We rent assembly equipment by the month to contract manufacturers, who use it hard and seldom look after it.
They ask us for a collaborative robot arm that drives screws, complete with wrist camera, screwdriving head, driver controller and screw feeder.

1. 120 sets a year, at a cost to us of about 14,000 dollars each.
2. Screws: M4 socket cap screws up to 15 mm long, plain and stainless, tipped in loose. Eight a minute, tightened to 2 N m all day and 4.5 N m at most, with the torque of every screw measured.
3. Holes: straight down, up to 750 mm from the centre of the arm's foot and from bench height to 150 mm above it; some tilted by up to 45°; some in recesses 15 mm wide and 30 mm deep.
4. The arm returns to a taught hole within ±0.1 mm.
5. It carries 4 kg at the tool flange, the screwdriving head included. Customers also fit their own tools: flange to ISO 9409-1-50-4-M6, with 24 V, 1.5 A beside it.
6. It works next to people without a fence (ISO/TS 15066), and must not fall when the power fails.
7. It runs from the control boxes we own: 48 V DC, 1,300 W at most, a 24 V output that their stop opens, CAN, and one Ethernet pair for the camera. Their two-channel stop must also stop driver and feeder. The driver controller takes 100 to 240 V mains. Air is 5 to 6 bar.
8. Our benches have four M10 threads on a 150 mm circle. Feeder and controller share a strip 350 mm wide and 500 mm deep beside the arm. One metre behind the arm is free for supplies.
9. The whole set weighs 40 kg at most.
10. The arm is knocked, splashed and wiped down: IP54.
11. Our depot changes a scuffed cover without taking the arm apart, swaps a dead joint in half a day, and stocks few kinds of spares.

---

**What the holes and the 4 kg ask of the arm**

Tilted holes rule out a four-axis arm. A gantry over a 750 mm half circle would be 1.5 m wide and stand over the whole bench. So it is six axes.

The shoulder is 145 mm up, and the links are 429 and 411.5 mm. The worst straight-down hole is 150 mm up. The nose works 348 mm below J5, so J5 stands 498 mm up, 353 above the shoulder. The links then reach √(840.5² − 353²) = 763 mm, and the wrist adds 106: 869 mm against 750.

The links lie side by side (146 out, 130 back, 106 out), so the forearm folds past the upper arm. A forked elbow would block that.

**Choices weighed**

| Choice | Taken | Rejected, and why |
|---|---|---|
| Joint gear | strain wave, 100:1 | planetary: 3 arcmin of backlash is 0.8 mm at 950 mm, against ±0.1 |
| Joint sizes | three large, three small | six sizes: lighter, but six sets of spares |
| Links | sand castings | die casting: a tool for 120 a year; glued tubes: two more joints in the load path |
| Screw supply | picked up by vacuum | blown through a hose: faster than needed, and one more hose over six joints; magnetic bit: drops stainless screws |
| Feeder | swinging blade in a hopper | vibrating bowl: wider, on a strip that the controller shares |
| Contact force | from motor current | six torque sensors: better, but against the cost aim |

**Six joints from two modules**

From the output inward come flange, crossed roller bearing, gear, motor, brake and drive board. One crossed roller bearing takes thrust and tilting. A hollow shaft passes the arm's leads.

| Axis | Needs, with 4 kg | Has, rated / peak |
|---|---|---|
| J1 | acceleration only | 108 / 150 N m |
| J2 | about 112 N m stretched level, about 88 at 750 mm (estimates) | 108 / 150 |
| J3 | about 65 N m (estimate) | 108 / 150 |
| J4 | 4 × 9.81 × 0.42 = 16 N m, plus the wrist's own weight | 39 / 54 |
| J5 | 4 × 9.81 × 0.38 = 15 N m, plus the end module | 39 / 54 |
| J6 | 4 × 9.81 × 0.11 = 4 N m | 39 / 54 |

For J4 to J6 the load is put at the nose, which is harsher than its true centre. The large motor gives 1.45 × 100 × 0.75 = 109 N m, and 3,000 rpm becomes 180°/s. The small one gives 43 N m, which its gear limits to 39, at 225°/s.

**Holding when the power fails**

A spring drives a 4 mm pin into a star wheel on the motor shaft. The pin needs only a 2 W coil and little length. In a large joint four wide gaps are there to let it drop in at speed. Each passes in 59 / 18,000 = 3.3 ms; the spring for that has to be worked out and tested. The wheel slips at 2.2 N m instead of breaking teeth; a small one has three gaps and slips at 0.8 N m. J2 needs 112 / 100 = 1.1 N m. The price is play: 90° less tooth and pin leaves 59° at the motor, or 0.6° at the joint.

**Links and seams that survive rental**

Every seam is a spigot, a dowel and twelve radial M3 screws under a flat rubber band. A caught brake's 220 N m load each screw of a large seam with 220 / 0.05 / 12 = 367 N in twist, and the worst one with twice that in bending; an M3 of class 8.8 shears at about 2,400. The band keeps out water and leaves no screw heads to catch a sleeve. At its 93 mm waist the upper arm sees 220,000 / 26,400 = 8 MPa, a tenth of A356's yield as cast, so its 4.5 mm wall is set by casting and knocks.

**A nose that fits a 15 mm recess**

The nose is 10.5 mm across and its pipe 12, for 52 mm; 42 remain when it is pushed in. Its 7.3 mm bore takes the 7 mm head. The head seats on a 5 mm hole, where 0.6 bar of vacuum holds it with 0.06 × 20 = 1.2 N, about fifty times the screw's weight. A 22 N spring keeps the nose out against the vacuum's 0.06 × 113 = 7 N.

The motor gives 0.45 N m, or 1.1 at peak, through 5:1. After losses that is 2 and 4.5 N m. The reducer's carrier turns 0.5 mm clear of the motor's pilot and of the transducer; a gap of 0.05 could close up within the parts' tolerances. A 5 N m transducer sits between reducer and bit. An air slide with 30 mm of stroke advances the driver, so the arm needn't make the feed stroke.

**Getting loose screws into a row**

The blade swings from 45° down to 35° up, twenty times a minute, and screws hang by their heads in its 5 mm groove. It pivots where it meets the chute, so the track never opens. A cross slide carries one screw 20 mm aside, clear of the row, for the nose.

**Leads inside, driver lines outside**

1,300 W at 48 V is 27 A. Two power cores, the CAN lead and the camera's pair run through the joints. The driver's three cables and three air tubes can't: the wrist's narrowest bore is 9 mm, and the driver's motor and encoder cables alone measure 6.5 + 5.5. They run in a 40 mm conduit outside, with a loop behind the base for J1's turning.

**What each piece is made of**

| Pieces | Material | Process, and what it asks |
|---|---|---|
| Base, links, elbow, joint housings | aluminium A356 | sand casting: even walls, machined seats; chills at the upper arm's thick sockets |
| Caps, trims | PC-ABS | injection moulding: draft, parting on the slant |
| Output hubs, clamp rings | steel C45 | turning |
| Gear and motor cases, output and tool flanges | aluminium 6061-T6 | turning |
| Motor shafts | 42CrMo4 | turning, ground seats |
| Adapter, bracket, carriage, driver mount | aluminium 6061-T6 | milling from two or three sides |
| Vacuum pipe, nose | stainless steel 303 | turning |
| Feeder case; hopper and blade | steel DC01; stainless 304 | laser and bend |
| Camera and controller covers | PA12 | powder printing: no tool at 120 a year |

Motors, gears, bearings, brake solenoids, air slide, driver motor, reducer, transducer and camera are bought.

**Building and mending**

Each joint is built as a module. The arm then grows from the base outward, with power and CAN leads plugged at each joint; caps, camera, head and conduit follow. J1's leads are plugged through the open foot, before the base is bolted to a bench. A cap comes off with three or four screws. A joint leaves by its two seams and plugs, without soldering, once the camera's unbroken lead is drawn out of it. For J1 the base is first unbolted and laid over, as its leads plug into short tails of the base socket, inside the foot. Changing only a drive board does need soldering, because its power cores are soldered to it.

**Check against the brief**

The model that follows doesn't yet have guard, lifting spring and vias; they, the costing and the answer on 45° holes hold up its release.

| Need | Verdict |
|---|---|
| Cost | not costed, which must be done before release; sand castings, two joint sizes, sheet metal and no torque sensors in the joints serve it |
| Eight screws a minute | to be tested, with loose plain and stainless screws; 15 mm shanks fit the feeder's 16 mm pocket, and driving takes 15 / 0.7 turns at 1,100 rpm = 1.2 s |
| 2 and 4.5 N m, measured | met: the motor's 5 × 0.45 and 5 × 1.1 N m leave 11 and 18 % for losses, and a planetary stage takes about 5; accuracy to be tested |
| 750 mm reach | met, 869 mm |
| 45° holes | missed at 750 mm where they face away from the arm: with the driver 112 mm off J6's axis, J4 would stand 750 + 0.707 × (348 − 112 − 106) = 842 mm out and 150 − 145 + 0.707 × (348 + 112 + 106) = 405 above the shoulder. That is √(842² + 405²) = 934 mm from it, and the links reach 840.5. Can customers turn such parts round? Other tilts to be tested at the edge of the reach |
| Recess 15 × 30 | met without the guard, 12 × 42 |
| ±0.1 mm | to be tested |
| 4 kg | met by estimate for straight-down holes at 750 mm; stretched level, J2 exceeds its continuous rating, so that pose is for passing through, and the control has to bar standing there |
| Flange | met: four M6 and a 6 mm pin hole on a 50 mm circle, 31.5 mm recess |
| 24 V, 1.5 A | missed as drawn: the converter is estimated at 154 °C against 150, and needs vias under its pad; how far they cool it has to be worked out |
| Beside people | missed at the screw's tip: the slide's 120 N at 6 bar on 12.6 mm² make 9.5 N/mm², and ISO/TS 15066 allows a hand 3 at most. A sprung guard must cover the screw, and stop arm and slide if touched above the taught hole; its room at recess and feeder has to be worked out. The rest to be tested; force from motor current is coarse |
| No fall | arm held, but not at once: a pin that lands on a tooth lets J2 turn up to 90 / 100 = 0.9°, so a tool 1 m out sinks up to 16 mm, and other joints add theirs. That is no fall, but what it does to a hand underneath is to be tested. In motion the wheels slip until the arm stands; how far it travels at full speed and load has to be worked out. Missed by the driver: it drops 30 mm when its slide is vented, and needs a spring that lifts its 2 kg or so, at some cost in push. The spring's room, and its life at 2 × 8 × 60 = 960 strokes an hour, have to be worked out |
| Control box, stop, mains, air | met by the circuit, if the control holds the six motors, 3 × 450 + 3 × 220 = 2,010 W together, to 1,300 W; the stop to be tested |
| Bench bolts, strip | met: four M10 on a 150 mm circle, 318 × 408 mm of the strip's 350 × 500, and the conduit's loop stays within the metre behind the arm |
| 40 kg | met by estimate, 34 kg |
| IP54 | to be tested; feeder and controller are not sealed |
| Covers, joints, spares | covers met, with fresh gasket; joint swap to be timed; two joint sizes |
| Hard use, little care | not shown: the life of gears, twisting leads and conduit has to be worked out from their cycles, then tested |

Two more points stay open. A brake caught at speed can put 2.2 × 100 = 220 N m on a large gear and 0.8 × 100 = 80 on a small one, above their peaks of 150 and 54 N m, so the gears' emergency limits must be confirmed. The pin order of the encoder heads must be checked before boards are ordered.

design.py (build123d, millimetres) builds the pieces and their assembly, and ends with product, the parts list, where each made piece names the folder of its shop programs. Its other words: bodies: what moves as one, the first standing still; joins: how the copies of a body hold; joints: a tree, each at 0 in the pose drawn; stops: copies that meet at the end of a range; loops: pins that close a linkage; couples: gears, screws, belts and cables; springs: their two ends; cables: drawn only; order: each copy with the way it comes from, and how far; show: about six seconds of the product at work; stands: false if it is held, hung or bolted down; mounted: what a wall, door or bench holds; along: threaded on before the wire is fixed; slings: cloth or cord fast to two bodies; part_of: the larger machine; yearly: how many are made in a year; spec: the ratings, loads, sizes and flows of such a product; drives: what moves each axis; tools: tool points with their payload; tolerances: datums, sizes and fits that matter, by piece. Part 1 of 5:

FILE: design.py
"""Screwdriving set: six-axis collaborative arm with wrist camera, vacuum screwdriving head, driver controller and hopper feeder."""

import math
from functools import cache
from types import SimpleNamespace as Sizes

from build123d import *


# ---------------------------------------------------------------- axes and pose
SHOULDER_HEIGHT, UPPER_ARM, FOREARM = 145, 429, 411.5
SHOULDER_OUT, ELBOW_BACK, WRIST_STEP, FLANGE_DROP = 146, 130, 106, 113
LEAN, ELBOW_BEND, WRIST_BEND, TWIST = -11, 121, -20, 3  # J2, J3, J4 and J6 from the upright arm; J5 stands at 90

# ---------------------------------------------------------------- joint modules
# A joint's z runs along its axis from the output to the cap, x along its stub; z = 0 is the stub's axis.
# Diameters end in _d
LARGE = Sizes(
    r=59, wall=4, stub_r=57.5, stub=67, blend=10, out=79, top=74, round=6, shell=2.5,
    rim=33, trim=43.5, lip=3, crest_r=39, post_r=49.5, post_angles=(45, 135, 225, 315), posts=(50, 15),
    ring=8.5, band=7.5, seat_d=112, band_d=116, spigot_d=100, spigot=18, spigot_bore_d=88, seams=12, seam_screw=12, seam_dowel=(4, 8), seam_dowel_r=53.75,
    floor=5, race=(70, 90, 10), race_at=-50.5, race_step=3, bulkhead=15.5, clamp=4, bolt_r=50, m=4, clamp_screw=12, case_screw=45,
    hub_m=5, hub_r=27, hub_count=8, hub_screw=12, hub_floor=8, dowel=4,
    spline_d=85, spline=10, spline_r=37.5, spline_screw=16, gear=34, cup_d=62, boss_d=40, boss=5.5, cup_m=6, cup_r=15, cup_screw=12,
    plate=5, case_d=108, seal=(25, 33, 4), ball=(25, 37, 7), shaft_bore_d=19, tube_d=18, tube_wall=1.5, tube_ball=(17, 23, 4),
    stator_d=85, stator_bore_d=52, stator_at=2, rotor_seat_d=28, rear=39, wheel_d=48, teeth=4, code_d=34, board_d=105, lead_d=5,
    sleeve_d=30, groove_d=28.6, clip_d=36, friction_d=40, brake_spring=(0.55, 1.55, 250), ball_spring=(0.5, 1.5, 145),
    socket_at=(18, 26), plug=(22, 7.2), power_d=3.6, power_hole=3, press=0.04, rated=108, peak=150, speed=180,
)
SMALL = Sizes(
    r=43, wall=3, stub_r=41.5, stub=48, blend=7, out=58, top=56, round=4, shell=2,
    rim=22.5, trim=31, lip=1.5, crest_r=28, post_r=34.5, post_angles=(60, 180, 300), posts=(40, 8),
    ring=3.5, band=7, seat_d=81, band_d=84, spigot_d=72, spigot=11.5, spigot_bore_d=62, seams=12, seam_screw=10, seam_dowel=(2.5, 6), seam_dowel_r=38.25,
    floor=4, race=(50, 66, 8), race_at=-38, race_step=2, bulkhead=12, clamp=3, bolt_r=35.5, m=3, clamp_screw=10, case_screw=35,
    hub_m=4, hub_r=19, hub_count=6, hub_screw=10, hub_floor=5.5, dowel=3,
    spline_d=60, spline=6.5, spline_r=27, spline_screw=12, gear=26.5, cup_d=43, boss_d=28, boss=3, cup_m=4, cup_r=10.5, cup_screw=8,
    plate=4, case_d=78, seal=(17, 23, 3), ball=(17, 26, 5), shaft_bore_d=14, tube_d=13, tube_wall=1.5, tube_ball=(12, 18, 4),
    stator_d=54, stator_bore_d=32, stator_at=-2.5, rotor_seat_d=19.5, rear=31.5, wheel_d=35, teeth=3, code_d=24, board_d=75, lead_d=3.5,
    sleeve_d=21, groove_d=20, clip_d=25, friction_d=27, brake_spring=(0.35, 1.6, 130), ball_spring=(0.35, 1.4, 80),
    socket_at=(10.5, 20.5), plug=(17, 5), power_d=2.8, power_hole=2.5, press=0.035, rated=39, peak=54, speed=225,
)
RATIO, STATOR_LENGTH, ROTOR_LENGTH = 100, 27, 20
RIM_SLOPE, TRIM_SLOPE, CAP_TAPER, TRIM_DRAFT = 0.5, 0.375, 0.075, 0.35
CASING_WALL, CASING_FLANGE, CASING_PILOT, BOLTS, GEAR_HOLES, SEAM_M, SEAM_SUNK = 2.5, 7, 3, 6, 8, 3, 0.1
BRAKE_ANGLE, TOOTH_TIP, TOOTH_HEIGHT, TOOTH_UNDERCUT, TOOTH_R, MOTOR_LEAD_ANGLE = 240, 9, 3.8, 22, 1, 180
SOLENOID, SOLENOID_EARS, BRAKE_PIN_D, BRAKE_STROKE = (16, 10, 8), 8, 4, 3
CLIP_AT, CLIP, SPRING_ROOM, FRICTION, WHEEL, DISC = 0.3, 0.8, 1.1, 0.6, 2, 1  # the brake's stack, from the motor's rear face upward
WHEEL_AT, TUBE_BALL_AT, TUBE_FLOAT, BALL_SPRING_ROOM = CLIP_AT + CLIP + SPRING_ROOM + FRICTION, 2, 0.5, 1
READ_HEAD, READ_GAP = 0.95, 0.75  # the optical head's height, and its working gap of 0.5 to 1
SOCKET_TURN = -35  # a drive's power socket lies flat and looks at the board's notch; a plug is (reach from the socket's middle, pitch)
BOARD, CELL, LEAD_HOLE = 1.6, 13.2, 1.8  # a board's thickness; the pitch of its half bridges; the holes for their motor leads
for j in LARGE, SMALL:
    j.edge = j.ring + j.band + 0.5 - j.out  # the housing's edge at the band
    j.socket_floor = j.spigot + 0.5 - j.out
    j.hub_at = j.socket_floor + j.floor
    j.cup_at = j.hub_at + j.hub_floor
    j.plate_at = j.cup_at + j.gear  # the circular spline's seat
    j.shaft_at = j.plate_at - j.spline + 0.5
    j.case_at = j.race_at + j.bulkhead
    j.casing_at = j.plate_at + j.plate
    j.front_ball_at = j.plate_at + j.seal[2] + 1
    j.rear_ball_top = j.rear - 1 - BALL_SPRING_ROOM
    j.rear_ball_at = j.rear_ball_top - j.ball[2]
    j.rotor_at = j.stator_at + (STATOR_LENGTH - ROTOR_LENGTH) / 2
    j.post_at = j.casing_at + CASING_FLANGE
    j.board_at = j.post_at + j.posts[0]
    j.code_top, j.track_r = j.board_at - READ_HEAD - READ_GAP, (j.code_d + j.wheel_d - 1) / 4
    j.cap_seat = j.board_at + BOARD + j.posts[1]
    j.lead_r = (j.stator_d + j.stator_bore_d) / 4
    j.lead_pad_r, j.plug_x, j.plug_y = max(j.lead_r, 27.5), j.board_d / 2 - 15, j.tube_d / 2 + 10

# ---------------------------------------------------------------- base and links
BASE_D, BASE_RIM, BASE_HEIGHT, BASE_WALL = 175, 6, SHOULDER_HEIGHT - LARGE.out, 5
BASE_BOLT_R, BASE_PAD, BASE_POCKET_D, BASE_POCKET_R = 75, 12, 36, 78  # four M10 on a 150 circle
BASE_SOCKET_R, BASE_SOCKET_Z, BASE_SOCKET_ANGLE = 62, 24, 108  # the arm cable's socket at the back
UPPER_TUBE, UPPER_WAIST = UPPER_ARM - 2 * LARGE.stub, 46.5
ELBOW_FACE, ELBOW_RISE = ELBOW_BACK - LARGE.out, 60
FORE_TUBE, FORE_WAIST = FOREARM - ELBOW_RISE - SMALL.stub, 34.5
ELBOW_ROWS = [(0, 2, 58), (15, 2.5, 56.5), (30, 3, 54), (45, 4, 50.5), (60, 5.5, 47), (75, 7.5, 44), (90, 9.5, 41.5)]  # angle, gap at the inside of the bend, radius
TUBE_WALL = 4.5

# ---------------------------------------------------------------- fits and fasteners
SLIP, PRESS, GLUE = 0.04, 0.04, 0.06  # on the diameter, taken on the shaft or on the bore
BEARING_FIT, PIN_FIT = 0.012, 0.025  # taken off the bore: M7 for an outer ring, an undersize reamer for a dowel
PIN_PLAY = 0.03  # at a dowel's loose end: an oversize reamer in a made piece, a diamond pin's smaller head in an H7 hole
DIAMOND_LAND, DIAMOND_FLANK = 1 / 3, 30  # a land's share of the pin's diameter, and the flanks' angle
SHIM, NIP = 0.2, 0.04  # a crossed roller's rings come up to 0.12 narrow: each gets a shim, picked so that it stands NIP proud of its seat
PITCH = {2: 0.4, 2.5: 0.45, 3: 0.5, 4: 0.7, 5: 0.8, 6: 1, 8: 1.25, 10: 1.5}
CLEAR = {2: 2.4, 2.5: 2.9, 3: 3.4, 4: 4.5, 5: 5.5, 6: 6.6, 10: 11}
CAP_HEAD = {2: (3.8, 1.5), 2.5: (4.5, 2), 3: (5.5, 2.5), 4: (7, 3), 5: (8.5, 4), 6: (10, 5), 10: (16, 8)}  # across, key
PAN_HEAD = {2: 4, 2.5: 5, 3: 5.6, 4: 8, 5: 9.5, 6: 12, 10: 20}
POST_STUD, POST_THREAD = 5, 6

# ---------------------------------------------------------------- end module, camera and head
# These stand in J6's frame: z = 0 on J5's axis, the head toward -y, the camera toward +x
END_D, END_BORE_D, END_FOOT, LIGHT_D, LIGHT_HEIGHT, END_BOLT_R = 84, 62, -102, 78, 5, 35
END_BOARD_AT, END_SPACER = END_FOOT + 1.2, 3  # the flange's top, and the board's height over it
END_BOARD_D, END_BOARD_R, END_PORT_Z, END_SOCKET_ANGLES, END_BUTTON_ANGLE = 60, 26, -77, (223, 135), 90
FLANGE_D, FLANGE_RECESS_D, FLANGE_BOLT_R = 63, 31.5, 25  # ISO 9409-1-50-4-M6
POD_X, POD_D, POD_FOOT_D, POD_TOP, POD_SEAM, POD_FOOT, POD_WALL, POD_GAP = 83, 63, 58, -53, -102, -168, 2, 0.3
POD_FLAT, POD_ARM, POD_SHELF, POD_SCREWS, POD_BUTTONS, BUTTON_WALL, POD_LEAD_Z = 39.5, 26, -93, 22, (-67, -87), 2.5, -78
ADAPTER, BRACKET_Y, BRACKET, BRACKET_HALF, BRACKET_FOOT = 18, -48, 12, 33, -138
BRACKET_TOP, BRACKET_SHOULDER = -44, -54
PUSH_IN, THROTTLE_PORT = 3.95, 15  # the collet of a fitting for 4 tube; the height of the long throttle's port
SLIDE_HALF, SLIDE_TOP, SLIDE_FOOT, SLIDE_LUG, FEED = 21, -26, -124, -72, 30
CARRIAGE_Y, CARRIAGE, CARRIAGE_TOP, CARRIAGE_FOOT = -79, 12, -82, -156
SPINDLE_Y, DRIVER_HALF, DRIVER_BOLTS, DRIVER_RATIO = -112, 20, 16, 5
MOTOR_TOP, MOTOR_FOOT, SENSOR_TOP, SENSOR_FOOT = 18, -46, -68, -132
BARREL_D, BARREL_FOOT, SPRING_SEAT, PORT_Z = 32, -241, -195, -212
COLLAR, SLEEVE_TOP, SLEEVE_FOOT, PIPE_D, PIPE_FOOT, NOSE_FOOT, NOSE_TRAVEL = 8, -229, -276, 12, -318, -328, 10
COLLAR_FLATS, COLLAR_D, SPRING_FOOT, BARREL_FLATS, BARREL_FLATS_Z = 28, 30, SLEEVE_TOP + 5, 30, (BARREL_FOOT, BARREL_FOOT + 10)
STEM_D, STEM_FOOT, JOURNAL_D, BUSH_AT, BIT_TIP, ELBOW_TURN = 10, -193, 14, -174, -323, -40
DRIVE, DRIVE_SOCKET, DRIVE_DEPTH = 6.35, 6.4, 9.5  # 1/4 inch square to ISO 1174
BIT_LENGTH, BIT_HEXAGON, BIT_GROOVE, BIT_GROOVE_D = 150, 25, 9.5, 4.8  # shank to ISO 1173 E 6.3, 7.33 across corners
BIT_TOP = BIT_TIP + BIT_LENGTH
PIPE_BORE_D, NOSE_D, NOSE_M, NOSE_THREAD, SLEEVE_D = 8, 10.5, 9, 10, 25
NOSE_FLATS, NOSE_FLATS_Z, SLEEVE_FLATS, SLEEVE_FLATS_Z = 9, (NOSE_FOOT + 4, PIPE_FOOT), 22, (SLEEVE_FOOT, SLEEVE_FOOT + 15)  # for spanners
SPRING_D, SPRING_WIRE = 17, 1.4

# ---------------------------------------------------------------- conduit holders
CONDUIT_D, CONDUIT_ROOT_D, CONDUIT_WALL, RIB = 40, 34, 1, 5.5
SADDLE, SADDLE_RISE, HOLDER_PLATE, HOLDER_RISE, HOLDER_SCREWS, CLAMP_HALF, CLAMP_WIDTH = 32, 8, 6, 32, 11.5, 25, 15
FORE_HOLDER_STEP, FORE_HOLDER_ANGLES, FORE_HOLDER_SWING, STRAP = 76, (6, -16), 18, (4.8, 1.2)
UPPER_HOLDER_STEP, UPPER_HOLDER_ANGLE, UPPER_HOLDER_SWING = 4, 23, -45

# ---------------------------------------------------------------- feeder: x = 0 on the chute, y = 0 on the front, z = 0 on the floor
FEEDER_AT, FEEDER_HALF, FEEDER_DEPTH, FEEDER_TOP, FEET = (396, -243, 0), 100, 298, 328, 6
SHEET, BEND, LEG = 1.2, 1.2, 18
FEEDER_IN, FLOOR_Z, FRONT_TOP, LID_Z, LID, HINGE_Y = FEEDER_HALF - SHEET, FEET + SHEET, 230, 320, 3, 178
GRIP_Y, GRIP_Z = (34, 138), (238, 274)
KEYPAD_X, KEYPAD_Z = (-95, -47), (54, 114)
BULKHEAD_Y, BULKHEAD_FOOT, GATE_Z, BACK_FLANGE_TOP = 160, 210, 282, 230
HOPPER_TOP, HOPPER_GAP, HOPPER_END, HOPPER_FALL, HOPPER_VEE = 314, 12, 110, 40, 30  # the valley falls toward the blade's tip
PIVOT, BLADE_R, BLADE_RISE, CHEEK, GROOVE, GROOVE_DEPTH = (154, 259.5), 85, 3.5, 3, 5, 17
CRANK_AWAY, CRANK_ANGLE, CRANK_R, BLADE_TILT = 75, -100, 48, -5  # the blade rises slowly to 35 degrees, and drops quickly to -45
FRAME_X, FRAME, CHUTE_Z, RAIL, FORK, FORK_TOP = 14, 6, 261, 2, 15, 306
BEAM_TOP, BLOCK_X, BLOCK_Y, CHANNEL_Y, CHANNEL_Z, ESCAPE = 215, (-43, 41), (-88, -50), (-76, -60), 230, 20
ROD_Y, ROD_Z, CYLINDER, CYLINDER_LENGTH, NEST = -68, 239, 29, 53, 4.3  # the nest holds an M4 shank within 0.2

# ---------------------------------------------------------------- driver controller: the origin is its front left foot
CONTROLLER_AT, CONTROLLER_WIDTH, CONTROLLER_DEPTH, CONTROLLER_HEIGHT = (180, -234, 0), 66, 164, 178
ANNEX_WIDTH, ANNEX_HEIGHT, BEZEL, CASE_WALL, CHASSIS = 89, 127, 14, 2.5, 2
KEYS = [(17, 132), (30, 132), (24, 119), (37, 119), (17, 106), (30, 106)]
LAMPS = [(21 + 8 * k, 163) for k in range(5)]
PORTS = {  # centre x, centre z, width, height
    "display": (37, 151, 38, 13), "usb": (52, 129, 5, 9), "upper_strip": (52, 112, 6, 17), "stop": (50, 95, 17, 8), "round": (50, 80, 12, 12),
    "io": (50, 53, 11, 34), "lower_strip": (52, 20, 6, 20), "mains": (24, 78, 10, 24), "motor": (24, 44, 11, 16), "network": (76, 110, 13, 16),
}


# ================================================================ features that many pieces share

DRILLED = []  # every hole that drill() has made, for the drill jigs
HERE, FLIP = Location(), Rot(180, 0, 0)
LOW = (Align.CENTER, Align.CENTER, Align.MIN)
CUT = Mode.SUBTRACT


def outline(points, plane=Plane.XY, radius=0):
    """A closed sketch through points, with its corners rounded to radius."""
    with BuildSketch(plane) as sketch:
        with BuildLine():
            Polyline(*points, close=True)
        make_face()
        if radius:
            fillet(sketch.vertices(), radius)
    return sketch.sketch


def half_section(points, edge=0.4):
    """The section of a turned piece from (radius, z) points, with its square outside edges broken."""
    points = [Vector(p) for p in points]
    around = list(zip(points[-1:] + points[:-1], points, points[1:] + points[:1]))
    sense = sum(a.cross(b).Z for a, b, _ in around)
    broken = []
    for a, b, c in around:
        come, go = b - a, c - b
        size = min(edge, come.length / 2.5, go.length / 2.5)
        if edge and b.X > 0 and abs(come.dot(go)) < 1e-6 and come.cross(go).Z * sense > 0:
            broken += [b - come.normalized() * size, b + go.normalized() * size]
        else:
            broken.append(b)
    return outline(broken, Plane.XZ)


def steps(*rows):
    """(radius, z) points of a stepped contour from rows of (diameter, from z, to z)."""
    return [(d / 2, z) for d, *ends in rows for z in ends]


def turned(outside, inside=None, edge=0.4, at=HERE, mode=Mode.ADD):
    """Revolves the section between two rising contours about the z of at."""
    inside = inside or [(0, outside[0][1]), (0, outside[-1][1])]
    revolve(at * half_section(outside + inside[::-1], edge), Axis(at.position, Plane(at).z_dir), mode=mode)


def block(x, y, z, radius=0, along=Axis.Z, mode=Mode.ADD):
    """A box between the limits x, y and z, with its edges along one axis rounded."""
    box = Solid.make_box(abs(x[1] - x[0]), abs(y[1] - y[0]), abs(z[1] - z[0]), Plane((min(x), min(y), min(z))))
    add(box.fillet(radius, box.edges().filter_by(along)) if radius else box, mode=mode)


def peg(places, d, height, mode=Mode.ADD):
    """A cylinder that stands on each place."""
    with Locations(*places):
        Cylinder(d / 2, height, align=LOW, mode=mode)


def facing(at, way):
    """The place of a screw or hole at a point, whose head looks that way."""
    return Plane(at, z_dir=way).location


def polar(r, z, angles, turn=HERE):
    return [Rot(0, 0, a) * Pos(r, 0, z) * turn for a in angles]


def evenly(count, first=0):
    return [first + 360 * k / count for k in range(count)]


def sunk(places, depth):
    return [p * Pos(0, 0, -depth) for p in places]


def drill(places, d, depth, tap=0, blind=False, flat=False, sink=0, ream=False, pitch=0):
    """Holes that go down from places. tap: the thread's length; flat: a counterbore; sink: a countersink's diameter."""
    pitch = pitch or PITCH.get(d)
    core = d - pitch if tap else d
    wall = [(sink / 2, 0.5), (sink / 2, 0), (d / 2, (d - sink) / 2)] if sink else [(d / 2, 0.5)]
    wall += [(d / 2, -tap), (core / 2, -tap), (core / 2, -depth)] if tap and blind else [(d / 2, -depth)]
    point = 0.3 * core if blind else 0
    cutter = Solid.revolve(outline([(0, 0.5), *wall, (0, -depth - point)], Plane.XZ).face(), 360, Axis.Z)
    with Locations(*places):
        add(cutter, mode=CUT)
    DRILLED.extend(Sizes(at=p.position, along=-Plane(p).z_dir, d=d, core=core, depth=depth, tap=tap, pitch=pitch, blind=blind, flat=flat, sink=sink, ream=ream)
        for p in places)


def tapped(places, m, length, blind=True, pitch=0):
    """Threads of that length: drilled three pitches deeper, or through."""
    drill(places, m, length + (3 * (pitch or PITCH[m]) if blind else 0), tap=length, blind=blind, pitch=pitch)


def flutes(d, z, length, count, at=HERE):
    """The straight grooves of a knurled grip."""
    peg([at * p for p in polar(d / 2, z, evenly(count))], 1, length, CUT)


def screw_heads(places, d=3.8):
    """The heads of a bought unit's own screws."""
    for at in places:
        turned([(d / 2, -0.1), (d / 2, 0.4), (d / 4, 1)], [(0, -0.1), (0, 0.3), (d / 6, 0.3), (d / 6, 1)], 0, at)


def ring_piece(bore_d, d, z, length, edge=0.3):
    with BuildPart() as ring:
        turned(steps((d, z, z + length)), steps((bore_d, z, z + length)), edge)
    return ring.part


# ================================================================ standard parts

def make_lip_seal(shaft_d, d, width):
    """As moulded: its lip is 0.4 under the shaft, its case 0.15 over the bore."""
    lip = shaft_d / 2 - 0.2
    with BuildPart() as seal:
        turned(steps((d + 0.15, 0, width)), [(lip + 1, 0), (lip, 1), (lip, 1.5), (lip + 1, width)], 0.3)
    return seal.part


@cache
def make_screw(m, length, head="cap"):
    """ISO 4762 cap, ISO 7380 button, ISO 10642 countersunk, ISO 7045 pan or ISO 4026 set screw."""
    across, key = CAP_HEAD[m]
    top = {
        "cap": [(m / 2, 0), (across / 2, 0), (across / 2, 0.9 * m), (0.45 * across, m)],
        "button": [(m / 2, 0), (0.95 * m, 0), (0.95 * m, 0.08 * m), (0.75 * m, 0.35 * m), (0.45 * m, 0.55 * m)],
        "pan": [(m / 2, 0), (PAN_HEAD[m] / 2, 0), (PAN_HEAD[m] / 2, 0.35 * m), (0.6 * m, 0.78 * m)],
        "sunk": [(m / 2, -0.62 * m), (1.12 * m, 0)],
        "set": [(m / 2, 0)],
    }[head]
    with BuildPart() as screw:
        turned([(0.38 * m, -length), (m / 2, 0.12 * m - length), *top], edge=0)
        with BuildSketch(Plane.XY.offset(top[-1][1])):
            RegularPolygon((key if head == "cap" else 0.5 * m if head == "set" else 0.63 * m) / 2, 6, major_radius=False)
        extrude(amount=-0.45 * m, mode=CUT)
    return screw.part


@cache
def make_dowel(d, length):
    with BuildPart() as pin:
        turned(steps((d, 0, length)), edge=0.1 * d)
    return pin.part


def make_diamond_pin(d, length, proud):
    """A round shank that is pressed in 0.5 under the face, and a head that is relieved to two lands: it bears along y, and leaves its hole free along x."""
    head, r, land, slope = proud + 0.5, (d - PIN_PLAY) / 2, DIAMOND_LAND * d / 2, math.tan(math.radians(DIAMOND_FLANK))
    shank, waist = length - head, land + slope * math.sqrt(r ** 2 - land ** 2)
    with BuildPart() as pin:
        turned([(0.4 * d, 0), (d / 2, 0.1 * d), (d / 2, shank), (r, shank), (r, length - 0.1 * d), (0.4 * d, length)], edge=0)
        with BuildSketch(Plane.XY.offset(shank)):
            Circle(d)
            Polygon((waist, 0), (0, waist / slope), (-waist, 0), (0, -waist / slope), mode=CUT)
        extrude(amount=head, mode=CUT)
    return pin.part


@cache
def make_post(length):
    """M3 hexagon spacer, 5.5 across flats: a stud below, a tapped hole above."""
    with BuildPart() as post:
        with BuildSketch():
            RegularPolygon(2.75, 6, major_radius=False, rotation=30)
        extrude(amount=length)
        peg([FLIP], 3, POST_STUD)
        peg([Pos(0, 0, length) * FLIP], 3, POST_THREAD, CUT)
    return post.part


def ball_race_d(ball):
    """Where a ball bearing's two rings meet."""
    return ball[0] + 0.32 * (ball[1] - ball[0])


def make_ball_inner(ball):
    return ring_piece(ball[0], ball_race_d(ball), 0, ball[2])


def make_ball_outer(ball):
    return ring_piece(ball_race_d(ball) + 0.1, ball[1], 0, ball[2])


def wave_washer(bore_d, d, middle, spring):
    """Four waves about the height middle, drawn at their free height."""
    thickness, free, _ = spring
    rims = [Edge.make_spline([(Rot(0, 0, a) * Pos(r, 0, middle + up + (free - thickness) / 2 * math.cos(math.radians(4 * a)))).position for a in evenly(32)],
        periodic=True) for r, up in ((bore_d / 2, -thickness / 2), (d / 2, -thickness / 2), (d / 2, thickness / 2), (bore_d / 2, thickness / 2))]
    with BuildPart() as washer:
        add(Solid(Shell([Face.make_surface_from_curves(a, b) for a, b in zip(rims, rims[1:] + rims[:1])])).fix(), clean=False)
    return washer.part


# ================================================================ joint modules

def seam_places(j, r):
    """The radial screws of a seam, at radius r; z = 0 is the seam and the socket lies above it."""
    return polar(r, j.ring + j.band / 2, evenly(j.seams, 180 / j.seams), Rot(0, 90, 0))


def seam_dowel(j):
    """Clocks a seam, and takes its torque with the screws."""
    return Pos(0, j.seam_dowel_r, 0)


def spigot(j, at):
    """The male half of a seam, with its threads and the tight hole for its dowel."""
    turned(steps((j.spigot_d - SLIP, 0, j.spigot)), steps((j.spigot_bore_d, 0, j.spigot)), 0, at)
    tip = j.spigot_d / 2 - SLIP / 2
    revolve(at * outline([(tip - 0.8, j.spigot), (tip, j.spigot), (tip, j.spigot - 0.8)], Plane.XZ), Axis(at.position, Plane(at).z_dir), mode=CUT)
    tapped([at * p for p in seam_places(j, j.spigot_d / 2)], SEAM_M, (j.spigot_d - j.spigot_bore_d) / 2 + 0.5, blind=False)
    drill([at * seam_dowel(j)], j.seam_dowel[0] - PIN_FIT, j.seam_dowel[1] / 2, blind=True, ream=True)


def socket_holes(j, at):
    """The dowel's hole in a seam's female half, and the screw holes, which the band covers."""
    places = [at * p for p in seam_places(j, j.seat_d / 2 - SEAM_SUNK)]
    drill(places, CLEAR[SEAM_M], (j.seat_d - j.spigot_d) / 2 + 0.5, sink=2.24 * SEAM_M)
    drill([at * seam_dowel(j) * FLIP], j.seam_dowel[0] + PIN_PLAY, j.seam_dowel[1] / 2 + 0.5, blind=True, ream=True)


def stub_seam(j):
    return Plane((j.stub, 0, 0), x_dir=(0, 0, 1), z_dir=(1, 0, 0)).location


def slant(height, slope):
    """The plane of a trim ring's edge, which rises toward the stub."""
    return Plane((0, 0, height), x_dir=(1, 0, slope), z_dir=(-slope, 0, 1))


def clamp_places(j):
    return polar(j.bolt_r, j.race_at - j.clamp, evenly(BOLTS), FLIP)


def case_places(j):
    return polar(j.bolt_r, j.post_at, evenly(BOLTS, 180 / BOLTS))


def spline_places(j):
    return polar(j.spline_r, j.plate_at - j.spline, evenly(GEAR_HOLES), FLIP)


def cup_places(j, dowels=False):
    """The circle in the cup's boss: six screws, and two diamond pins opposite each other, which take torque only; the hub's pilot centres the cup."""
    return [p for n, p in enumerate(polar(j.cup_r, j.cup_at + j.boss, evenly(GEAR_HOLES, 180 / GEAR_HOLES))) if (n % 4 == 0) == dowels]


def hub_places(j):
    return polar(j.hub_r, j.socket_floor, evenly(j.hub_count), FLIP)


def dowel_place(j):
    return polar(j.hub_r, j.hub_at, [180 / j.hub_count])


def post_places(j, z):
    return polar(j.post_r, z, j.post_angles)


def solenoid_place(j):
    return polar(j.wheel_d / 2 + 2, j.rear, [BRAKE_ANGLE])


def brake_plug(j):
    return solenoid_place(j)[0] * Pos(8.5, 14, j.board_at - j.rear)


def solenoid_screws(j):
    return [solenoid_place(j)[0] * Pos(3, y, 1.5) for y in (-SOLENOID_EARS, SOLENOID_EARS)]


def housing_body(j, stock=0):
    """The T-shaped outside of a housing: barrel and stub, blended."""
    with BuildPart() as body:
        peg([Pos(0, 0, -2 * j.r)], 2 * j.r, 4 * j.r)
        peg([Rot(0, 90, 0) * Rot(0, 0, 90)], 2 * j.stub_r, 2 * j.r)
        fillet([e for e in body.edges() if e.geom_type == GeomType.BSPLINE], j.blend)
        block((-j.r, j.stub + stock), (-j.r - 1, j.r + 1), (j.edge - stock, j.top), mode=Mode.INTERSECT)
        split(bisect_by=slant(j.rim + stock, RIM_SLOPE), keep=Keep.BOTTOM)
    return body.part


def housing_room(j):
    """What the core leaves hollow behind the bulkhead and in the stub."""
    with BuildPart() as room:
        inner = j.stub_r - j.wall - 0.5
        turned([(inner, 0), (inner, j.stub - 7), (inner - 3, j.stub - 4), (j.spigot_bore_d / 2, j.stub - 4), (j.spigot_bore_d / 2, j.stub + j.spigot + 20)], edge=0,
            at=Rot(0, 90, 0) * Rot(0, 0, 90))
        peg([Pos(0, 0, j.case_at + 3) * FLIP], 2 * j.r - 2, j.r, CUT)
        peg([Pos(0, 0, j.case_at + 3)], 2 * (j.r - j.wall), 2.5 * j.r)
    return room.part


def housing_bores(j):
    """Lip, crossed roller seat, shoulder and the gear case's pilot."""
    seat, lip, shoulder = j.race[1] / 2, j.seat_d / 2 + 0.5, j.race_at + j.race[2] + SHIM - NIP
    return [(lip, j.edge), (lip, j.race_at), (seat + 0.5, j.race_at), (seat, j.race_at + 0.5), (seat, shoulder),
        *steps((j.race[1] - 2 * j.race_step, shoulder, j.case_at)),
            (j.case_d / 2, j.case_at), (j.case_d / 2, j.case_at + 2.5), (j.case_d / 2 + 0.5, j.case_at + 3)]


def housing(j):
    with BuildPart() as part:
        add(housing_body(j))
        add(housing_room(j), mode=CUT)
        turned(housing_bores(j), edge=0, mode=CUT)
        spigot(j, stub_seam(j))
        tapped(sunk(clamp_places(j), j.clamp), j.m, j.bulkhead, blind=False)
        tapped([p * Pos(0, 0, j.case_at - j.post_at) * Pos(0, 0, -j.bulkhead) * FLIP for p in case_places(j)], j.m, j.bulkhead, blind=False)
    return part.part


def cap_r(j, z):
    return j.r - TRIM_DRAFT - CAP_TAPER * (z - j.trim + TRIM_SLOPE * j.r)


def cap_body(j, wall=0):
    with BuildPart() as body:
        turned([(cap_r(j, 0) - wall, 0), (cap_r(j, j.top - wall) - wall, j.top - wall)], edge=0)
        fillet(body.edges().sort_by(Axis.Z)[-1], j.round - wall)
    return body.part


def cap_wells(j):
    """Room for the heads of the cap's screws."""
    return [p * Solid.make_cone(3.2, 3.4, 10) for p in post_places(j, j.cap_seat + j.shell)]


def cap(j):
    with BuildPart() as part:
        add(cap_body(j))
        add(cap_body(j, j.shell), mode=CUT)
        with Locations(*post_places(j, j.cap_seat)):
            Cone(5, 5.3, j.top - j.cap_seat, align=LOW)
        add(cap_body(j), mode=Mode.INTERSECT)
        split(bisect_by=slant(j.trim, TRIM_SLOPE), keep=Keep.TOP)
        add(cap_wells(j), mode=CUT)
        peg(post_places(j, j.cap_seat), CLEAR[3], j.top, CUT)
        turned(steps((2 * j.crest_r + 2, j.top - 0.5, j.top)), steps((2 * j.crest_r, j.top - 0.5, j.top)), 0, mode=CUT)
    return part.part


def slanted_ring(plane, slope, near, far):
    """The ellipse in which a slanted plane cuts a barrel that reaches near toward the stub and far away from it."""
    with BuildSketch(plane) as sketch:
        with Locations(((near - far) / 2 * math.hypot(1, slope), 0)):
            Ellipse((near + far) / 2 * math.hypot(1, slope), math.sqrt(near * far))
    return sketch.sketch


def trim(j):
    """The slanted ring between housing and cap, with a lip that enters the housing."""
    end, low, floor = (slant(j.rim + up, RIM_SLOPE) for up in (-j.lip, 0, 1.2))
    high = slant(j.trim, TRIM_SLOPE)
    near, far = (cap_r(j, j.trim) / (1 + side * CAP_TAPER * TRIM_SLOPE) for side in (1, -1))
    lip_r = j.r - j.wall - 0.3
    with BuildPart() as part:
        loft([slanted_ring(low, RIM_SLOPE, j.r, j.r), slanted_ring(high, TRIM_SLOPE, near, far)], ruled=True)
        loft([slanted_ring(end, RIM_SLOPE, lip_r - 0.15, lip_r - 0.15), slanted_ring(low, RIM_SLOPE, lip_r, lip_r)], ruled=True)
        inner = near - j.shell, far - j.shell
        loft([slanted_ring(floor, RIM_SLOPE, inner[0] - 0.1, inner[1] - 0.35), slanted_ring(high, TRIM_SLOPE, *inner)], ruled=True, mode=CUT)
        loft([slanted_ring(end, RIM_SLOPE, lip_r - 1.8, lip_r - 1.8), slanted_ring(floor, RIM_SLOPE, lip_r - 1.9, lip_r - 1.9)], ruled=True, mode=CUT)
    return part.part


def output_flange(j):
    """Bright rim, seat for the band, socket for the next link, and the boss that clamps the inner race."""
    with BuildPart() as part:
        turned(steps((2 * j.r - 1, -j.out, j.ring - j.out), (j.seat_d, j.ring - j.out, j.hub_at), (j.race[0] + 2 * j.race_step + 1, j.hub_at, j.race_at)),
               steps((j.spigot_d, -j.out, j.socket_floor), (j.tube_d + 6, j.socket_floor, j.hub_at - 1.5), (j.tube_d + 9, j.hub_at - 1.5, j.hub_at),
                   (j.race[0], j.hub_at, j.race_at)))
        drill(hub_places(j), CLEAR[j.hub_m], j.floor)
        drill(dowel_place(j), j.dowel + PIN_PLAY, j.floor, ream=True)
        socket_holes(j, Pos(0, 0, -j.out))
    return part.part


def hub(j):
    """Carries the inner race and surrounds the flexspline's cup."""
    shoulder = j.race_at + j.race[2] + SHIM - NIP
    with BuildPart() as part:
        turned(steps((j.race[0] - 0.01, j.hub_at, shoulder), (j.race[0] + 2 * j.race_step, shoulder, shoulder + j.race_step)),
               steps((j.tube_d - 1, j.hub_at, j.hub_at + 1), (j.tube_d + GLUE, j.hub_at + 1, j.cup_at), (j.boss_d + SLIP, j.cup_at, j.cup_at + 1),
                   (j.cup_d + 2, j.cup_at + 1, shoulder + j.race_step)))
        tapped(sunk(hub_places(j), j.floor), j.hub_m, j.hub_floor + 1, blind=False)
        tapped(sunk(cup_places(j), j.boss), j.cup_m, j.hub_floor, blind=False)
        drill(sunk(cup_places(j, dowels=True), j.boss), j.cup_m - PIN_FIT, j.hub_floor, ream=True)
        drill([dowel_place(j)[0] * FLIP], j.dowel - PIN_FIT, j.hub_floor + 1, ream=True)
    return part.part


def clamp_ring(j):
    with BuildPart() as part:
        turned(steps((j.seat_d + 0.6, j.race_at - j.clamp, j.race_at)), steps((j.race[1] - 2 * j.race_step, j.race_at - j.clamp, j.race_at)), 0.3)
        drill(clamp_places(j), CLEAR[j.m], j.clamp, sink=2.24 * j.m)
    return part.part


def gear_case(j):
    """Surrounds the gear, and holds the circular spline, the shaft seal and the front bearing, which locates the rotor."""
    seal_end, pilot, end = j.plate_at + j.seal[2], j.casing_at + CASING_PILOT, j.front_ball_at + j.ball[2]
    with BuildPart() as part:
        turned(steps((j.case_d - SLIP, j.case_at, j.casing_at), (j.stator_d + 6 - SLIP, j.casing_at, pilot), (j.ball[1] + 4, pilot, end)),
               steps((j.spline_d + 2, j.case_at, j.plate_at - 3), (j.spline_d + SLIP, j.plate_at - 3, j.plate_at), (j.seal[1], j.plate_at, seal_end),
                   (j.seal[1] - 1.5, seal_end, j.front_ball_at), (j.ball[1] - BEARING_FIT, j.front_ball_at, end)))
        drill(sunk(case_places(j), CASING_FLANGE), CLEAR[j.m], j.casing_at - j.case_at)
        tapped([p * Pos(0, 0, -j.spline - j.plate - CASING_PILOT) * FLIP for p in spline_places(j)], j.m, j.plate + CASING_PILOT, blind=False)
    return part.part


def motor_casing(j):
    """A flanged cup for the stator; its end holds the brake's solenoid and the rear bearing, which floats under a wave washer."""
    pilot, stator_end = j.casing_at + CASING_PILOT + 0.2, j.stator_at + STATOR_LENGTH
    wall = j.rear - stator_end - 1
    with BuildPart() as part:
        turned(steps((j.case_d - 0.5, j.casing_at, j.post_at), (j.stator_d + 2 * CASING_WALL, j.post_at, j.rear)),
               steps((j.stator_d + 6, j.casing_at, pilot), (j.stator_d + GLUE, pilot, stator_end), (j.stator_d - 2, stator_end, j.rear - wall),
                   (j.ball[1] + BEARING_FIT, j.rear - wall, j.rear - 1), (j.ball[1] - 3, j.rear - 1, j.rear)))
        drill(case_places(j), CLEAR[j.m], CASING_FLANGE)
        tapped(post_places(j, j.post_at), 3, CASING_FLANGE, blind=False)
        tapped(sunk(solenoid_screws(j), 1.5), 3, wall, blind=False)
        drill(polar(j.lead_r, j.rear, [MOTOR_LEAD_ANGLE]), j.lead_d + 2, wall)
    return part.part


def shaft_seats(j):
    """The motor shaft's ground seats: wave generator, seal with front bearing, rear bearing, brake hub."""
    end_d, ball_d = j.ball[0] - 1 + j.press, j.ball[0] + 0.01
    return [(end_d, j.shaft_at, j.plate_at - 0.5), (ball_d, j.plate_at - 0.5, j.front_ball_at + j.ball[2]), (ball_d, j.rear_ball_at, j.rear_ball_top),
        (end_d, j.rear_ball_top, j.rear + 1)]


def motor_shaft(j, stock=0):
    """Hollow, with a collar for the rotor between its seats. stock: left on the seats' diameters for grinding."""
    seats = [(d + stock, *ends) for d, *ends in shaft_seats(j)]
    middle = (j.rotor_seat_d, seats[1][2], j.rotor_at - 1.2), (j.rotor_seat_d + 2, j.rotor_at - 1.2, j.rotor_at), (j.rotor_seat_d, j.rotor_at, j.rear_ball_at)
    with BuildPart() as part:
        turned(steps(*seats[:2], *middle, *seats[2:]), steps((j.shaft_bore_d, j.shaft_at, seats[3][2])), 0.3 + stock / 2)
    return part.part


def tube_seat(j):
    """The cable tube's turned end, for its bearing and its code ring. Its shoulder stands clear of the bearing, which the brake hub alone locates."""
    return j.tube_ball[0] - 0.02, j.rear + TUBE_BALL_AT - TUBE_FLOAT, j.code_top


def cable_tube(j):
    with BuildPart() as part:
        turned(steps((j.tube_d, j.hub_at + 1, tube_seat(j)[1]), tube_seat(j)), steps((j.tube_d - 2 * j.tube_wall, j.hub_at + 1, j.code_top)), 0.2)
    return part.part


def cable_bush(j):
    """Lines the way through flange and hub, which trap its collar; its bell mouth spares the twisting leads."""
    bore, mouth = j.tube_d / 2 - j.tube_wall - 0.5, j.socket_floor - 2
    with BuildPart() as part:
        turned(steps((j.tube_d + 5.9, mouth, j.hub_at - 1.5), (j.tube_d + 8.8, j.hub_at - 1.5, j.hub_at), (j.tube_d - 1.2, j.hub_at, j.hub_at + 0.9)),
               [(bore + 3, mouth), (bore + 1, mouth + 1.2), (bore, mouth + 3.5), (bore, j.hub_at + 0.9)], 0.3)
    return part.part


def brake_hub(j):
    """Holds the rear bearing on the shaft. Outside it carries the brake's stack under its flange and the motor's code ring above; inside, the cable tube's bearing."""
    clip, flange, disc, ball = j.rear + CLIP_AT, j.rear + WHEEL_AT + WHEEL + FRICTION, j.code_top - DISC, j.rear + TUBE_BALL_AT
    with BuildPart() as part:
        turned(steps((j.rotor_seat_d, j.rear_ball_top, clip - 0.9), (j.sleeve_d - SLIP, clip - 0.9, clip), (j.groove_d, clip, clip + 0.9),
                   (j.sleeve_d - SLIP, clip + 0.9, flange), (j.friction_d + 1, flange, disc), (j.code_d - GLUE, disc, j.code_top)),
               steps((j.ball[0] - 1, j.rear_ball_top, j.rear + 1.2), (j.tube_ball[1] - 3, j.rear + 1.2, ball), (j.tube_ball[1] - BEARING_FIT, ball, j.code_top)), 0.2)
    return part.part


def brake_wheel(j):
    """A star: its wide gaps give the brake pin time to fall in at full speed, and its undercut flanks don't cam it out.
    Caught at speed, it slips between its friction washers: at 2.2 N m, or 0.8 in the wrist."""
    tip, root = j.wheel_d / 2, j.wheel_d / 2 - TOOTH_HEIGHT
    with BuildPart() as part:
        with BuildSketch(Plane.XY.offset(j.rear + WHEEL_AT)) as star:
            Circle(root)
            with PolarLocations(tip, j.teeth, BRAKE_ANGLE + 180 / j.teeth):
                Trapezoid(TOOTH_TIP, 1.5 * TOOTH_HEIGHT, 90 - TOOTH_UNDERCUT, rotation=90, align=(Align.CENTER, Align.MIN))
            Circle(tip, mode=Mode.INTERSECT)
            fillet(star.vertices().group_by(SortBy.DISTANCE)[0], TOOTH_R)
            Circle(j.sleeve_d / 2 + 0.1, mode=CUT)
        extrude(amount=WHEEL)
    return part.part


def friction_places(j):
    return [Pos(0, 0, j.rear + WHEEL_AT + z) for z in (-FRICTION, WHEEL)]


def make_friction_washer(j):
    return ring_piece(j.sleeve_d + 0.1, j.friction_d, 0, FRICTION, 0)


def make_brake_spring(j):
    return wave_washer(j.sleeve_d + 0.2, j.friction_d, j.rear + CLIP_AT + CLIP + SPRING_ROOM / 2, j.brake_spring)


def make_brake_clip(j):
    """Spiral retaining ring, drawn closed"""
    return ring_piece(j.groove_d, j.clip_d, j.rear + CLIP_AT, CLIP, 0)


def make_ball_spring(j):
    return wave_washer(0.82 * j.ball[1], j.ball[1] - 0.2, j.rear_ball_top + BALL_SPRING_ROOM / 2, j.ball_spring)


def power_pads(j):
    """Where the two cores that run down the cable tube are soldered to the board, outside the motor's code ring."""
    return [(x, j.wheel_d / 2 + 3) for x in (-10.5, -4.5)]


def power_socket(j):
    return Pos(*j.socket_at, j.board_at + BOARD) * Rot(0, 0, SOCKET_TURN)


def board_outline(j):
    """A ring round the cable tube, with a notch where the leads go down to the stub."""
    with BuildSketch() as sketch:
        Circle(j.board_d / 2)
        Circle(j.tube_d / 2 + 0.5, mode=CUT)
        with Locations((j.board_d / 2 + 1, 0)):
            Circle(11, mode=CUT)
        with Locations(*post_places(j, 0)):
            Circle(1.6, mode=CUT)
    return sketch.sketch


def drive_board(j):
    with BuildPart() as part:
        extrude(board_outline(j), BOARD)
        peg([Pos(-j.lead_pad_r, k * CELL) for k in (-1, 0, 1)], LEAD_HOLE, BOARD, CUT)
        peg([Pos(*pad) for pad in power_pads(j)], j.power_hole, BOARD, CUT)
    return part.part


def make_band(j):
    """Its bore is drawn as moulded, before it is stretched over the seam."""
    return ring_piece(round(0.977 * j.seat_d, 1), j.band_d, j.ring, j.band)


def make_race_inner(j):
    return ring_piece(j.race[0], (j.race[0] + j.race[1]) / 2 - 0.05, j.race_at, j.race[2], 0.4)


def make_race_outer(j):
    return ring_piece((j.race[0] + j.race[1]) / 2 + 0.05, j.race[1], j.race_at, j.race[2], 0.4)


def make_inner_shim(j):
    return ring_piece(j.race[0] + 0.1, j.race[0] + 2 * j.race_step, j.race_at + j.race[2], SHIM, 0)


def make_outer_shim(j):
    return ring_piece(j.race[1] - 2 * j.race_step, j.race[1] - 0.1, j.race_at + j.race[2], SHIM, 0)


def make_circular_spline(j):
    with BuildPart() as part:
        add(ring_piece(j.cup_d + 0.2, j.spline_d, j.plate_at - j.spline, j.spline))
        drill(spline_places(j), CLEAR[j.m], j.spline)
    return part.part


def make_flexspline(j):
    end = j.plate_at - 0.5
    with BuildPart() as part:
        turned(steps((j.boss_d, j.cup_at, j.cup_at + j.boss - 0.6), (j.cup_d, j.cup_at + j.boss - 0.6, end)),
            steps((j.tube_d + 1, j.cup_at, j.cup_at + j.boss), (j.cup_d - 1.2, j.cup_at + j.boss, end)), 0.3)
        drill(cup_places(j), CLEAR[j.cup_m], j.boss)
        drill(cup_places(j, dowels=True), j.cup_m, j.boss, ream=True)
    return part.part


def make_wave_generator(j):
    """Elliptical cam and flexible bearing, drawn as one round ring"""
    return ring_piece(j.ball[0] - 1, j.cup_d - 1.3, j.shaft_at, j.spline - 1)


def make_stator(j):
    """Laminations between two potted end windings."""
    a, b = j.stator_at, j.stator_at + STATOR_LENGTH
    with BuildPart() as part:
        turned(steps((j.stator_d, a, b)), steps((j.stator_bore_d + 3, a, a + 4), (j.stator_bore_d, a + 4, b - 4), (j.stator_bore_d + 3, b - 4, b)))
    return part.part


def make_rotor(j):
    return ring_piece(j.rotor_seat_d + GLUE, j.stator_bore_d - 1, j.rotor_at, ROTOR_LENGTH)


def make_v_ring(j):
    """Grips the cable tube; its lip, drawn 0.3 into the shaft's end, keeps the gear's grease out of the hollow shaft."""
    r, face = j.tube_d / 2, j.shaft_at
    with BuildPart() as part:
        turned([(r + 2.2, face - 4.5), (r + 2.8, face - 2), (r + 1, face - 1.7), (r + 2.8, face - 0.1), (r + 2.4, face + 0.3)],
            [(r - 0.2, face - 4.5), (r - 0.2, face - 1.7)], 0)
    return part.part


def make_motor_code_ring(j):
    return ring_piece(j.code_d, j.wheel_d - 1, j.code_top - DISC, DISC, 0.1)


def make_output_code_ring(j):
    return ring_piece(j.tube_ball[0] + SLIP, j.tube_ball[1] - 1, j.code_top - 1.5, 1.5, 0.1)


PLUNGER = facing((0, 0, WHEEL_AT + WHEEL / 2), (1, 0, 0))

@cache
def make_solenoid():
    length, width, height = SOLENOID
    with BuildPart() as part:
        block((0, length), (-width / 2, width / 2), (0, height))
        block((0, 6), (-SOLENOID_EARS - 3, SOLENOID_EARS + 3), (0, 1.5), 1)
        drill([Pos(3, y, 1.5) for y in (-SOLENOID_EARS, SOLENOID_EARS)], CLEAR[3], 1.5)
        turned(steps((BRAKE_PIN_D + 0.05, 0, 10 - BRAKE_STROKE), (6.05, 10 - BRAKE_STROKE, 14)), edge=0, at=PLUNGER, mode=CUT)
    return part.part


@cache
def make_brake_pin():
    """Drawn in, as with power on; its spring drives it forward between the wheel's teeth when the power fails."""
    with BuildPart() as part:
        turned(steps((BRAKE_PIN_D, -1.2, 10), (6, 10, 14)), at=PLUNGER)
    return part.part


def make_large_housing():
    return housing(LARGE)


def make_small_housing():
    return housing(SMALL)


def make_large_cap():
    return cap(LARGE)


def make_small_cap():
    return cap(SMALL)


def make_large_trim():
    return trim(LARGE)


def make_small_trim():
    return trim(SMALL)


def make_large_output_flange():
    return output_flange(LARGE)


def make_small_output_flange():
    return output_flange(SMALL)


def make_large_hub():
    return hub(LARGE)


def make_small_hub():
    return hub(SMALL)


def make_large_clamp_ring():
    return clamp_ring(LARGE)


def make_small_clamp_ring():
    return clamp_ring(SMALL)


def make_large_gear_case():
    return gear_case(LARGE)


def make_small_gear_case():
    return gear_case(SMALL)


def make_large_motor_casing():
    return motor_casing(LARGE)


def make_small_motor_casing():
    return motor_casing(SMALL)


def make_large_motor_shaft():
    return motor_shaft(LARGE)


def make_small_motor_shaft():
    return motor_shaft(SMALL)


def make_large_cable_tube():
    return cable_tube(LARGE)


def make_small_cable_tube():
    return cable_tube(SMALL)


def make_large_cable_bush():
    return cable_bush(LARGE)


def make_small_cable_bush():
    return cable_bush(SMALL)


def make_large_brake_hub():
    return brake_hub(LARGE)


def make_small_brake_hub():
    return brake_hub(SMALL)


def make_large_brake_wheel():
    return brake_wheel(LARGE)


def make_small_brake_wheel():
    return brake_wheel(SMALL)


def make_large_drive_board():
    return drive_board(LARGE)


def make_small_drive_board():
    return drive_board(SMALL)


# ================================================================ base and links

def base_bolts(z=BASE_PAD):
    return polar(BASE_BOLT_R, z, evenly(4, 45))


def base_socket():
    return polar(BASE_SOCKET_R, BASE_SOCKET_Z, [BASE_SOCKET_ANGLE], Rot(0, 90, 0))[0]


def base_flare():
    """The outside of the base: an upright rim, then a slightly hollow flare."""
    foot, neck = BASE_D / 2, LARGE.r - 0.5
    with BuildSketch(Plane.XZ) as sketch:
        with BuildLine():
            Polyline((neck, BASE_HEIGHT), (0, BASE_HEIGHT), (0, 0), (foot, 0), (foot - 0.2, BASE_RIM))
            RadiusArc((foot - 0.2, BASE_RIM), (neck, BASE_HEIGHT), 400)
        make_face()
    return sketch.sketch


def base_room():
    """The hollow under the base, between pads for the four bolts and the socket."""
    neck = LARGE.spigot_bore_d / 2
    with BuildPart() as room:
        turned([(BASE_D / 2 - BASE_WALL + 1, -5), (BASE_D / 2 - BASE_WALL - 1, BASE_RIM - 1), (LARGE.r - BASE_WALL + 2, BASE_HEIGHT - 10),
            (neck - 1, BASE_HEIGHT - 6), (neck - 2, BASE_HEIGHT + LARGE.spigot + 5)], edge=0)
        with Locations(*polar(BASE_POCKET_R, -5, evenly(4, 45))):
            Cone(BASE_POCKET_D / 2 + 3, BASE_POCKET_D / 2 + 6, BASE_HEIGHT + 2, align=LOW, mode=CUT)
        with Locations(*polar(BASE_SOCKET_R + 17, -5, [BASE_SOCKET_ANGLE])):
            Cone(24, 27, BASE_HEIGHT + 2, align=LOW, mode=CUT)
    return room.part


def make_base():
    with BuildPart() as part:
        revolve(base_flare(), Axis.Z)
        add(base_room(), mode=CUT)
        peg([Pos(0, 0, BASE_HEIGHT - 10)], LARGE.spigot_bore_d, 10, CUT)
        spigot(LARGE, Pos(0, 0, BASE_HEIGHT))
        drill([p * FLIP for p in base_bolts(0)], CLEAR[10], BASE_PAD + 3)
        drill(polar(BASE_POCKET_R, BASE_HEIGHT, evenly(4, 45)), BASE_POCKET_D, BASE_HEIGHT - BASE_PAD, flat=True)
        drill([Rot(0, 0, a) * Pos(BASE_BOLT_R, 13, 0) * FLIP for a in (45, 225)], 6, 7, blind=True, ream=True)  # locating holes
        drill([base_socket() * Pos(0, 0, 25)], 28, 25, flat=True)
        tapped([base_socket()], 20, 12, blind=False, pitch=1.5)
    return part.part


def make_bench_bolt():
    """An M10 x 30 cap screw; the 16 of it that lie in the bench are left off"""
    return make_screw(10, BASE_PAD + 2)


def tube_side(j, length, waist, wall=0):
    """The section of a waisted link, between its two seams."""
    end, r = j.ring + j.band + 3, j.stub_r - wall
    with BuildSketch(Plane.XZ) as sketch:
        with BuildLine():
            Polyline((r, end), (r, 0), (0, 0), (0, length), (r, length), (r, length - end))
            ThreePointArc((r, end), (waist - wall, length / 2), (r, length - end))
        make_face()
    return sketch.sketch


def tube_ends(length):
    return [HERE, Pos(0, 0, length) * FLIP]


def tube_room(j, length, waist, bore_d):
    """The hollow of a link, which narrows to the socket at each end."""
    with BuildPart() as room:
        revolve(tube_side(j, length, waist, TUBE_WALL), Axis.Z)
        for at in tube_ends(length):
            turned(steps((j.spigot_d + 22, 0, j.spigot + 12)), [(bore_d / 2, 0), (bore_d / 2, j.spigot + 2 - (j.spigot_d - bore_d) / 2),
                (j.spigot_d / 2 + 10, j.spigot + 12)], 0, at, CUT)
        fillet(room.edges().filter_by(GeomType.CIRCLE).filter_by(lambda e: e.is_closed).sort_by(SortBy.RADIUS)[-2:], 2.2)
    return room.part


def link_tube(j, length, waist):
    with BuildPart() as part:
        revolve(tube_side(j, length, waist), Axis.Z)
        add(tube_room(j, length, waist, j.spigot_d), mode=CUT)
        for at in tube_ends(length):
            turned([(j.spigot_d / 2 + 0.6, 0), (j.spigot_d / 2, 0.6)], edge=0, at=at, mode=CUT)
            turned(steps((2 * j.r, j.ring, j.ring + j.band)), steps((j.seat_d, j.ring, j.ring + j.band)), 0, at, CUT)
            socket_holes(j, at)
    return part.part


def make_upper_arm():
    return link_tube(LARGE, UPPER_TUBE, UPPER_WAIST)


def make_forearm():
    return link_tube(SMALL, FORE_TUBE, FORE_WAIST)


def elbow_seams():
    """The elbow's two seams: toward J3 and toward the forearm."""
    return Plane((-ELBOW_FACE, 0, 0), x_dir=(0, 0, 1), z_dir=(-1, 0, 0)).location, Pos(0, 0, ELBOW_RISE)


def elbow_body(wall=0):
    """Round sections that fan about the inside of the bend, from the large seam to the small one."""
    with BuildPart() as body:
        for angle, inner, r in ELBOW_ROWS:
            fan = Pos(-ELBOW_FACE, 0, ELBOW_RISE) * Rot(0, 90 - angle, 0)
            with BuildSketch(Plane(fan * Pos(inner + r, 0, 0) * Rot(0, 0, 90))):
                Circle(r - wall)
        loft()
    return body.part


def elbow_room():
    """The cored bend, which stops short of both seams, and the two spigots' bores."""
    with BuildPart() as room:
        add(elbow_body(TUBE_WALL + 0.5))
        block((5 - ELBOW_FACE, 100), (-100, 100), (-100, ELBOW_RISE - 5), mode=Mode.INTERSECT)
        for j, at in zip((LARGE, SMALL), elbow_seams()):
            peg([at * Pos(0, 0, -8)], j.spigot_bore_d, j.spigot + 28)
    return room.part


def make_elbow():
    with BuildPart() as part:
        add(elbow_body())
        add(elbow_room(), mode=CUT)
        for j, at in zip((LARGE, SMALL), elbow_seams()):
            spigot(j, at)
    return part.part


# ================================================================ end module and camera

def end_bolts(z):
    return polar(END_BOLT_R, z, evenly(6, 30), FLIP)


def end_ports(angles):
    return polar(END_D / 2 - 1, END_PORT_Z, angles, Rot(0, 90, 0))


def light_places(r):
    return polar(r, END_FOOT + LIGHT_HEIGHT / 2, evenly(6), Rot(0, 90, 0))


def end_board_screws(z):
    return polar(END_BOARD_R, z, (90, 270))


def pod_arm_screws():
    return [facing((POD_FLAT + 4, y, -69), (1, 0, 0)) for y in (-7.5, 7.5)]


def make_end_module():
    wall = (END_D - END_BORE_D) / 2
    with BuildPart() as part:
        turned(steps((LIGHT_D - 0.1, END_FOOT, END_FOOT + LIGHT_HEIGHT), (END_D, END_FOOT + LIGHT_HEIGHT, -SMALL.out)), steps((END_BORE_D, END_FOOT, -SMALL.out)), 0)
        spigot(SMALL, Pos(0, 0, -SMALL.out))
        block((POD_FLAT, END_D), (-END_D, END_D), (END_FOOT, -SMALL.out), mode=CUT)
        tapped(end_bolts(END_FOOT), 3, 8)
        tapped(sunk(pod_arm_screws(), 4), 4, wall - 1, blind=False)
        drill([facing((POD_FLAT, 0, POD_LEAD_Z), (1, 0, 0))], 9, wall)
        drill(light_places(LIGHT_D / 2), 3, wall - 2)  # for the light pipes
        ports = end_ports([*END_SOCKET_ANGLES, END_BUTTON_ANGLE])
        tapped(ports, 8, wall, blind=False, pitch=1)
        drill(sunk(ports, -1), 14, 1, flat=True)
    return part.part


def make_light_ring():
    return ring_piece(LIGHT_D, END_D, END_FOOT + 0.1, LIGHT_HEIGHT - 0.1, 0.2)


def flange_bolts(z):
    return polar(FLANGE_BOLT_R, z, evenly(4, 45), FLIP)


def flange_dowel(z):
    return [Pos(-FLANGE_BOLT_R, 0, z)]


def make_tool_flange():
    face = -FLANGE_DROP
    with BuildPart() as part:
        turned([*steps((FLANGE_D, face, face + 4)), (END_D / 2 - 2, face + 4), (END_D / 2, face + 6), (END_D / 2, END_FOOT),
            *steps((END_BORE_D - SLIP, END_FOOT, END_FOOT + 1.2))],
               [*steps((FLANGE_RECESS_D, face, face + 5)), (0, face + 5), (0, END_FOOT - 1), *steps((42, END_FOOT - 1, END_FOOT + 1.2))])
        tapped(flange_bolts(face), 6, 12.2, blind=False)
        drill([flange_dowel(face)[0] * FLIP], 6, 7, blind=True, ream=True)
        drill(end_bolts(face + 4), CLEAR[3], 7)
        drill(end_bolts(face + 4), 6, 3.2, flat=True)
        tapped(end_board_screws(END_BOARD_AT), 3, 6.5)
    return part.part


def make_end_board():
    """Lies inside the light ring"""
    with BuildPart() as part:
        Cylinder(END_BOARD_D / 2, BOARD, align=LOW)
        peg(end_board_screws(0), 3.2, BOARD, CUT)
    return part.part


@cache
def make_port(d, height):
    """A panel socket with its cap, or a push button: M8 x 1 behind a round head."""
    with BuildPart() as part:
        turned([*steps((8, -12, 0)), (d / 2, 0), (d / 2, height - 1.2), (d / 2 - 1.2, height)])
    return part.part


@cache
def make_snap_button():
    """Two barbs catch behind the cover's wall."""
    with BuildPart() as part:
        add(make_port(13, 2))
        for s in -1, 1:
            extrude(outline([(s * 3.8, -BUTTON_WALL), (s * 4.6, -BUTTON_WALL), (s * 3.8, -BUTTON_WALL - 4)], Plane.XZ), 1, both=True)
    return part.part


def pod_screws(z):
    return [Pos(POD_X + x, 0, z) * FLIP for x in (-POD_SCREWS, POD_SCREWS)]
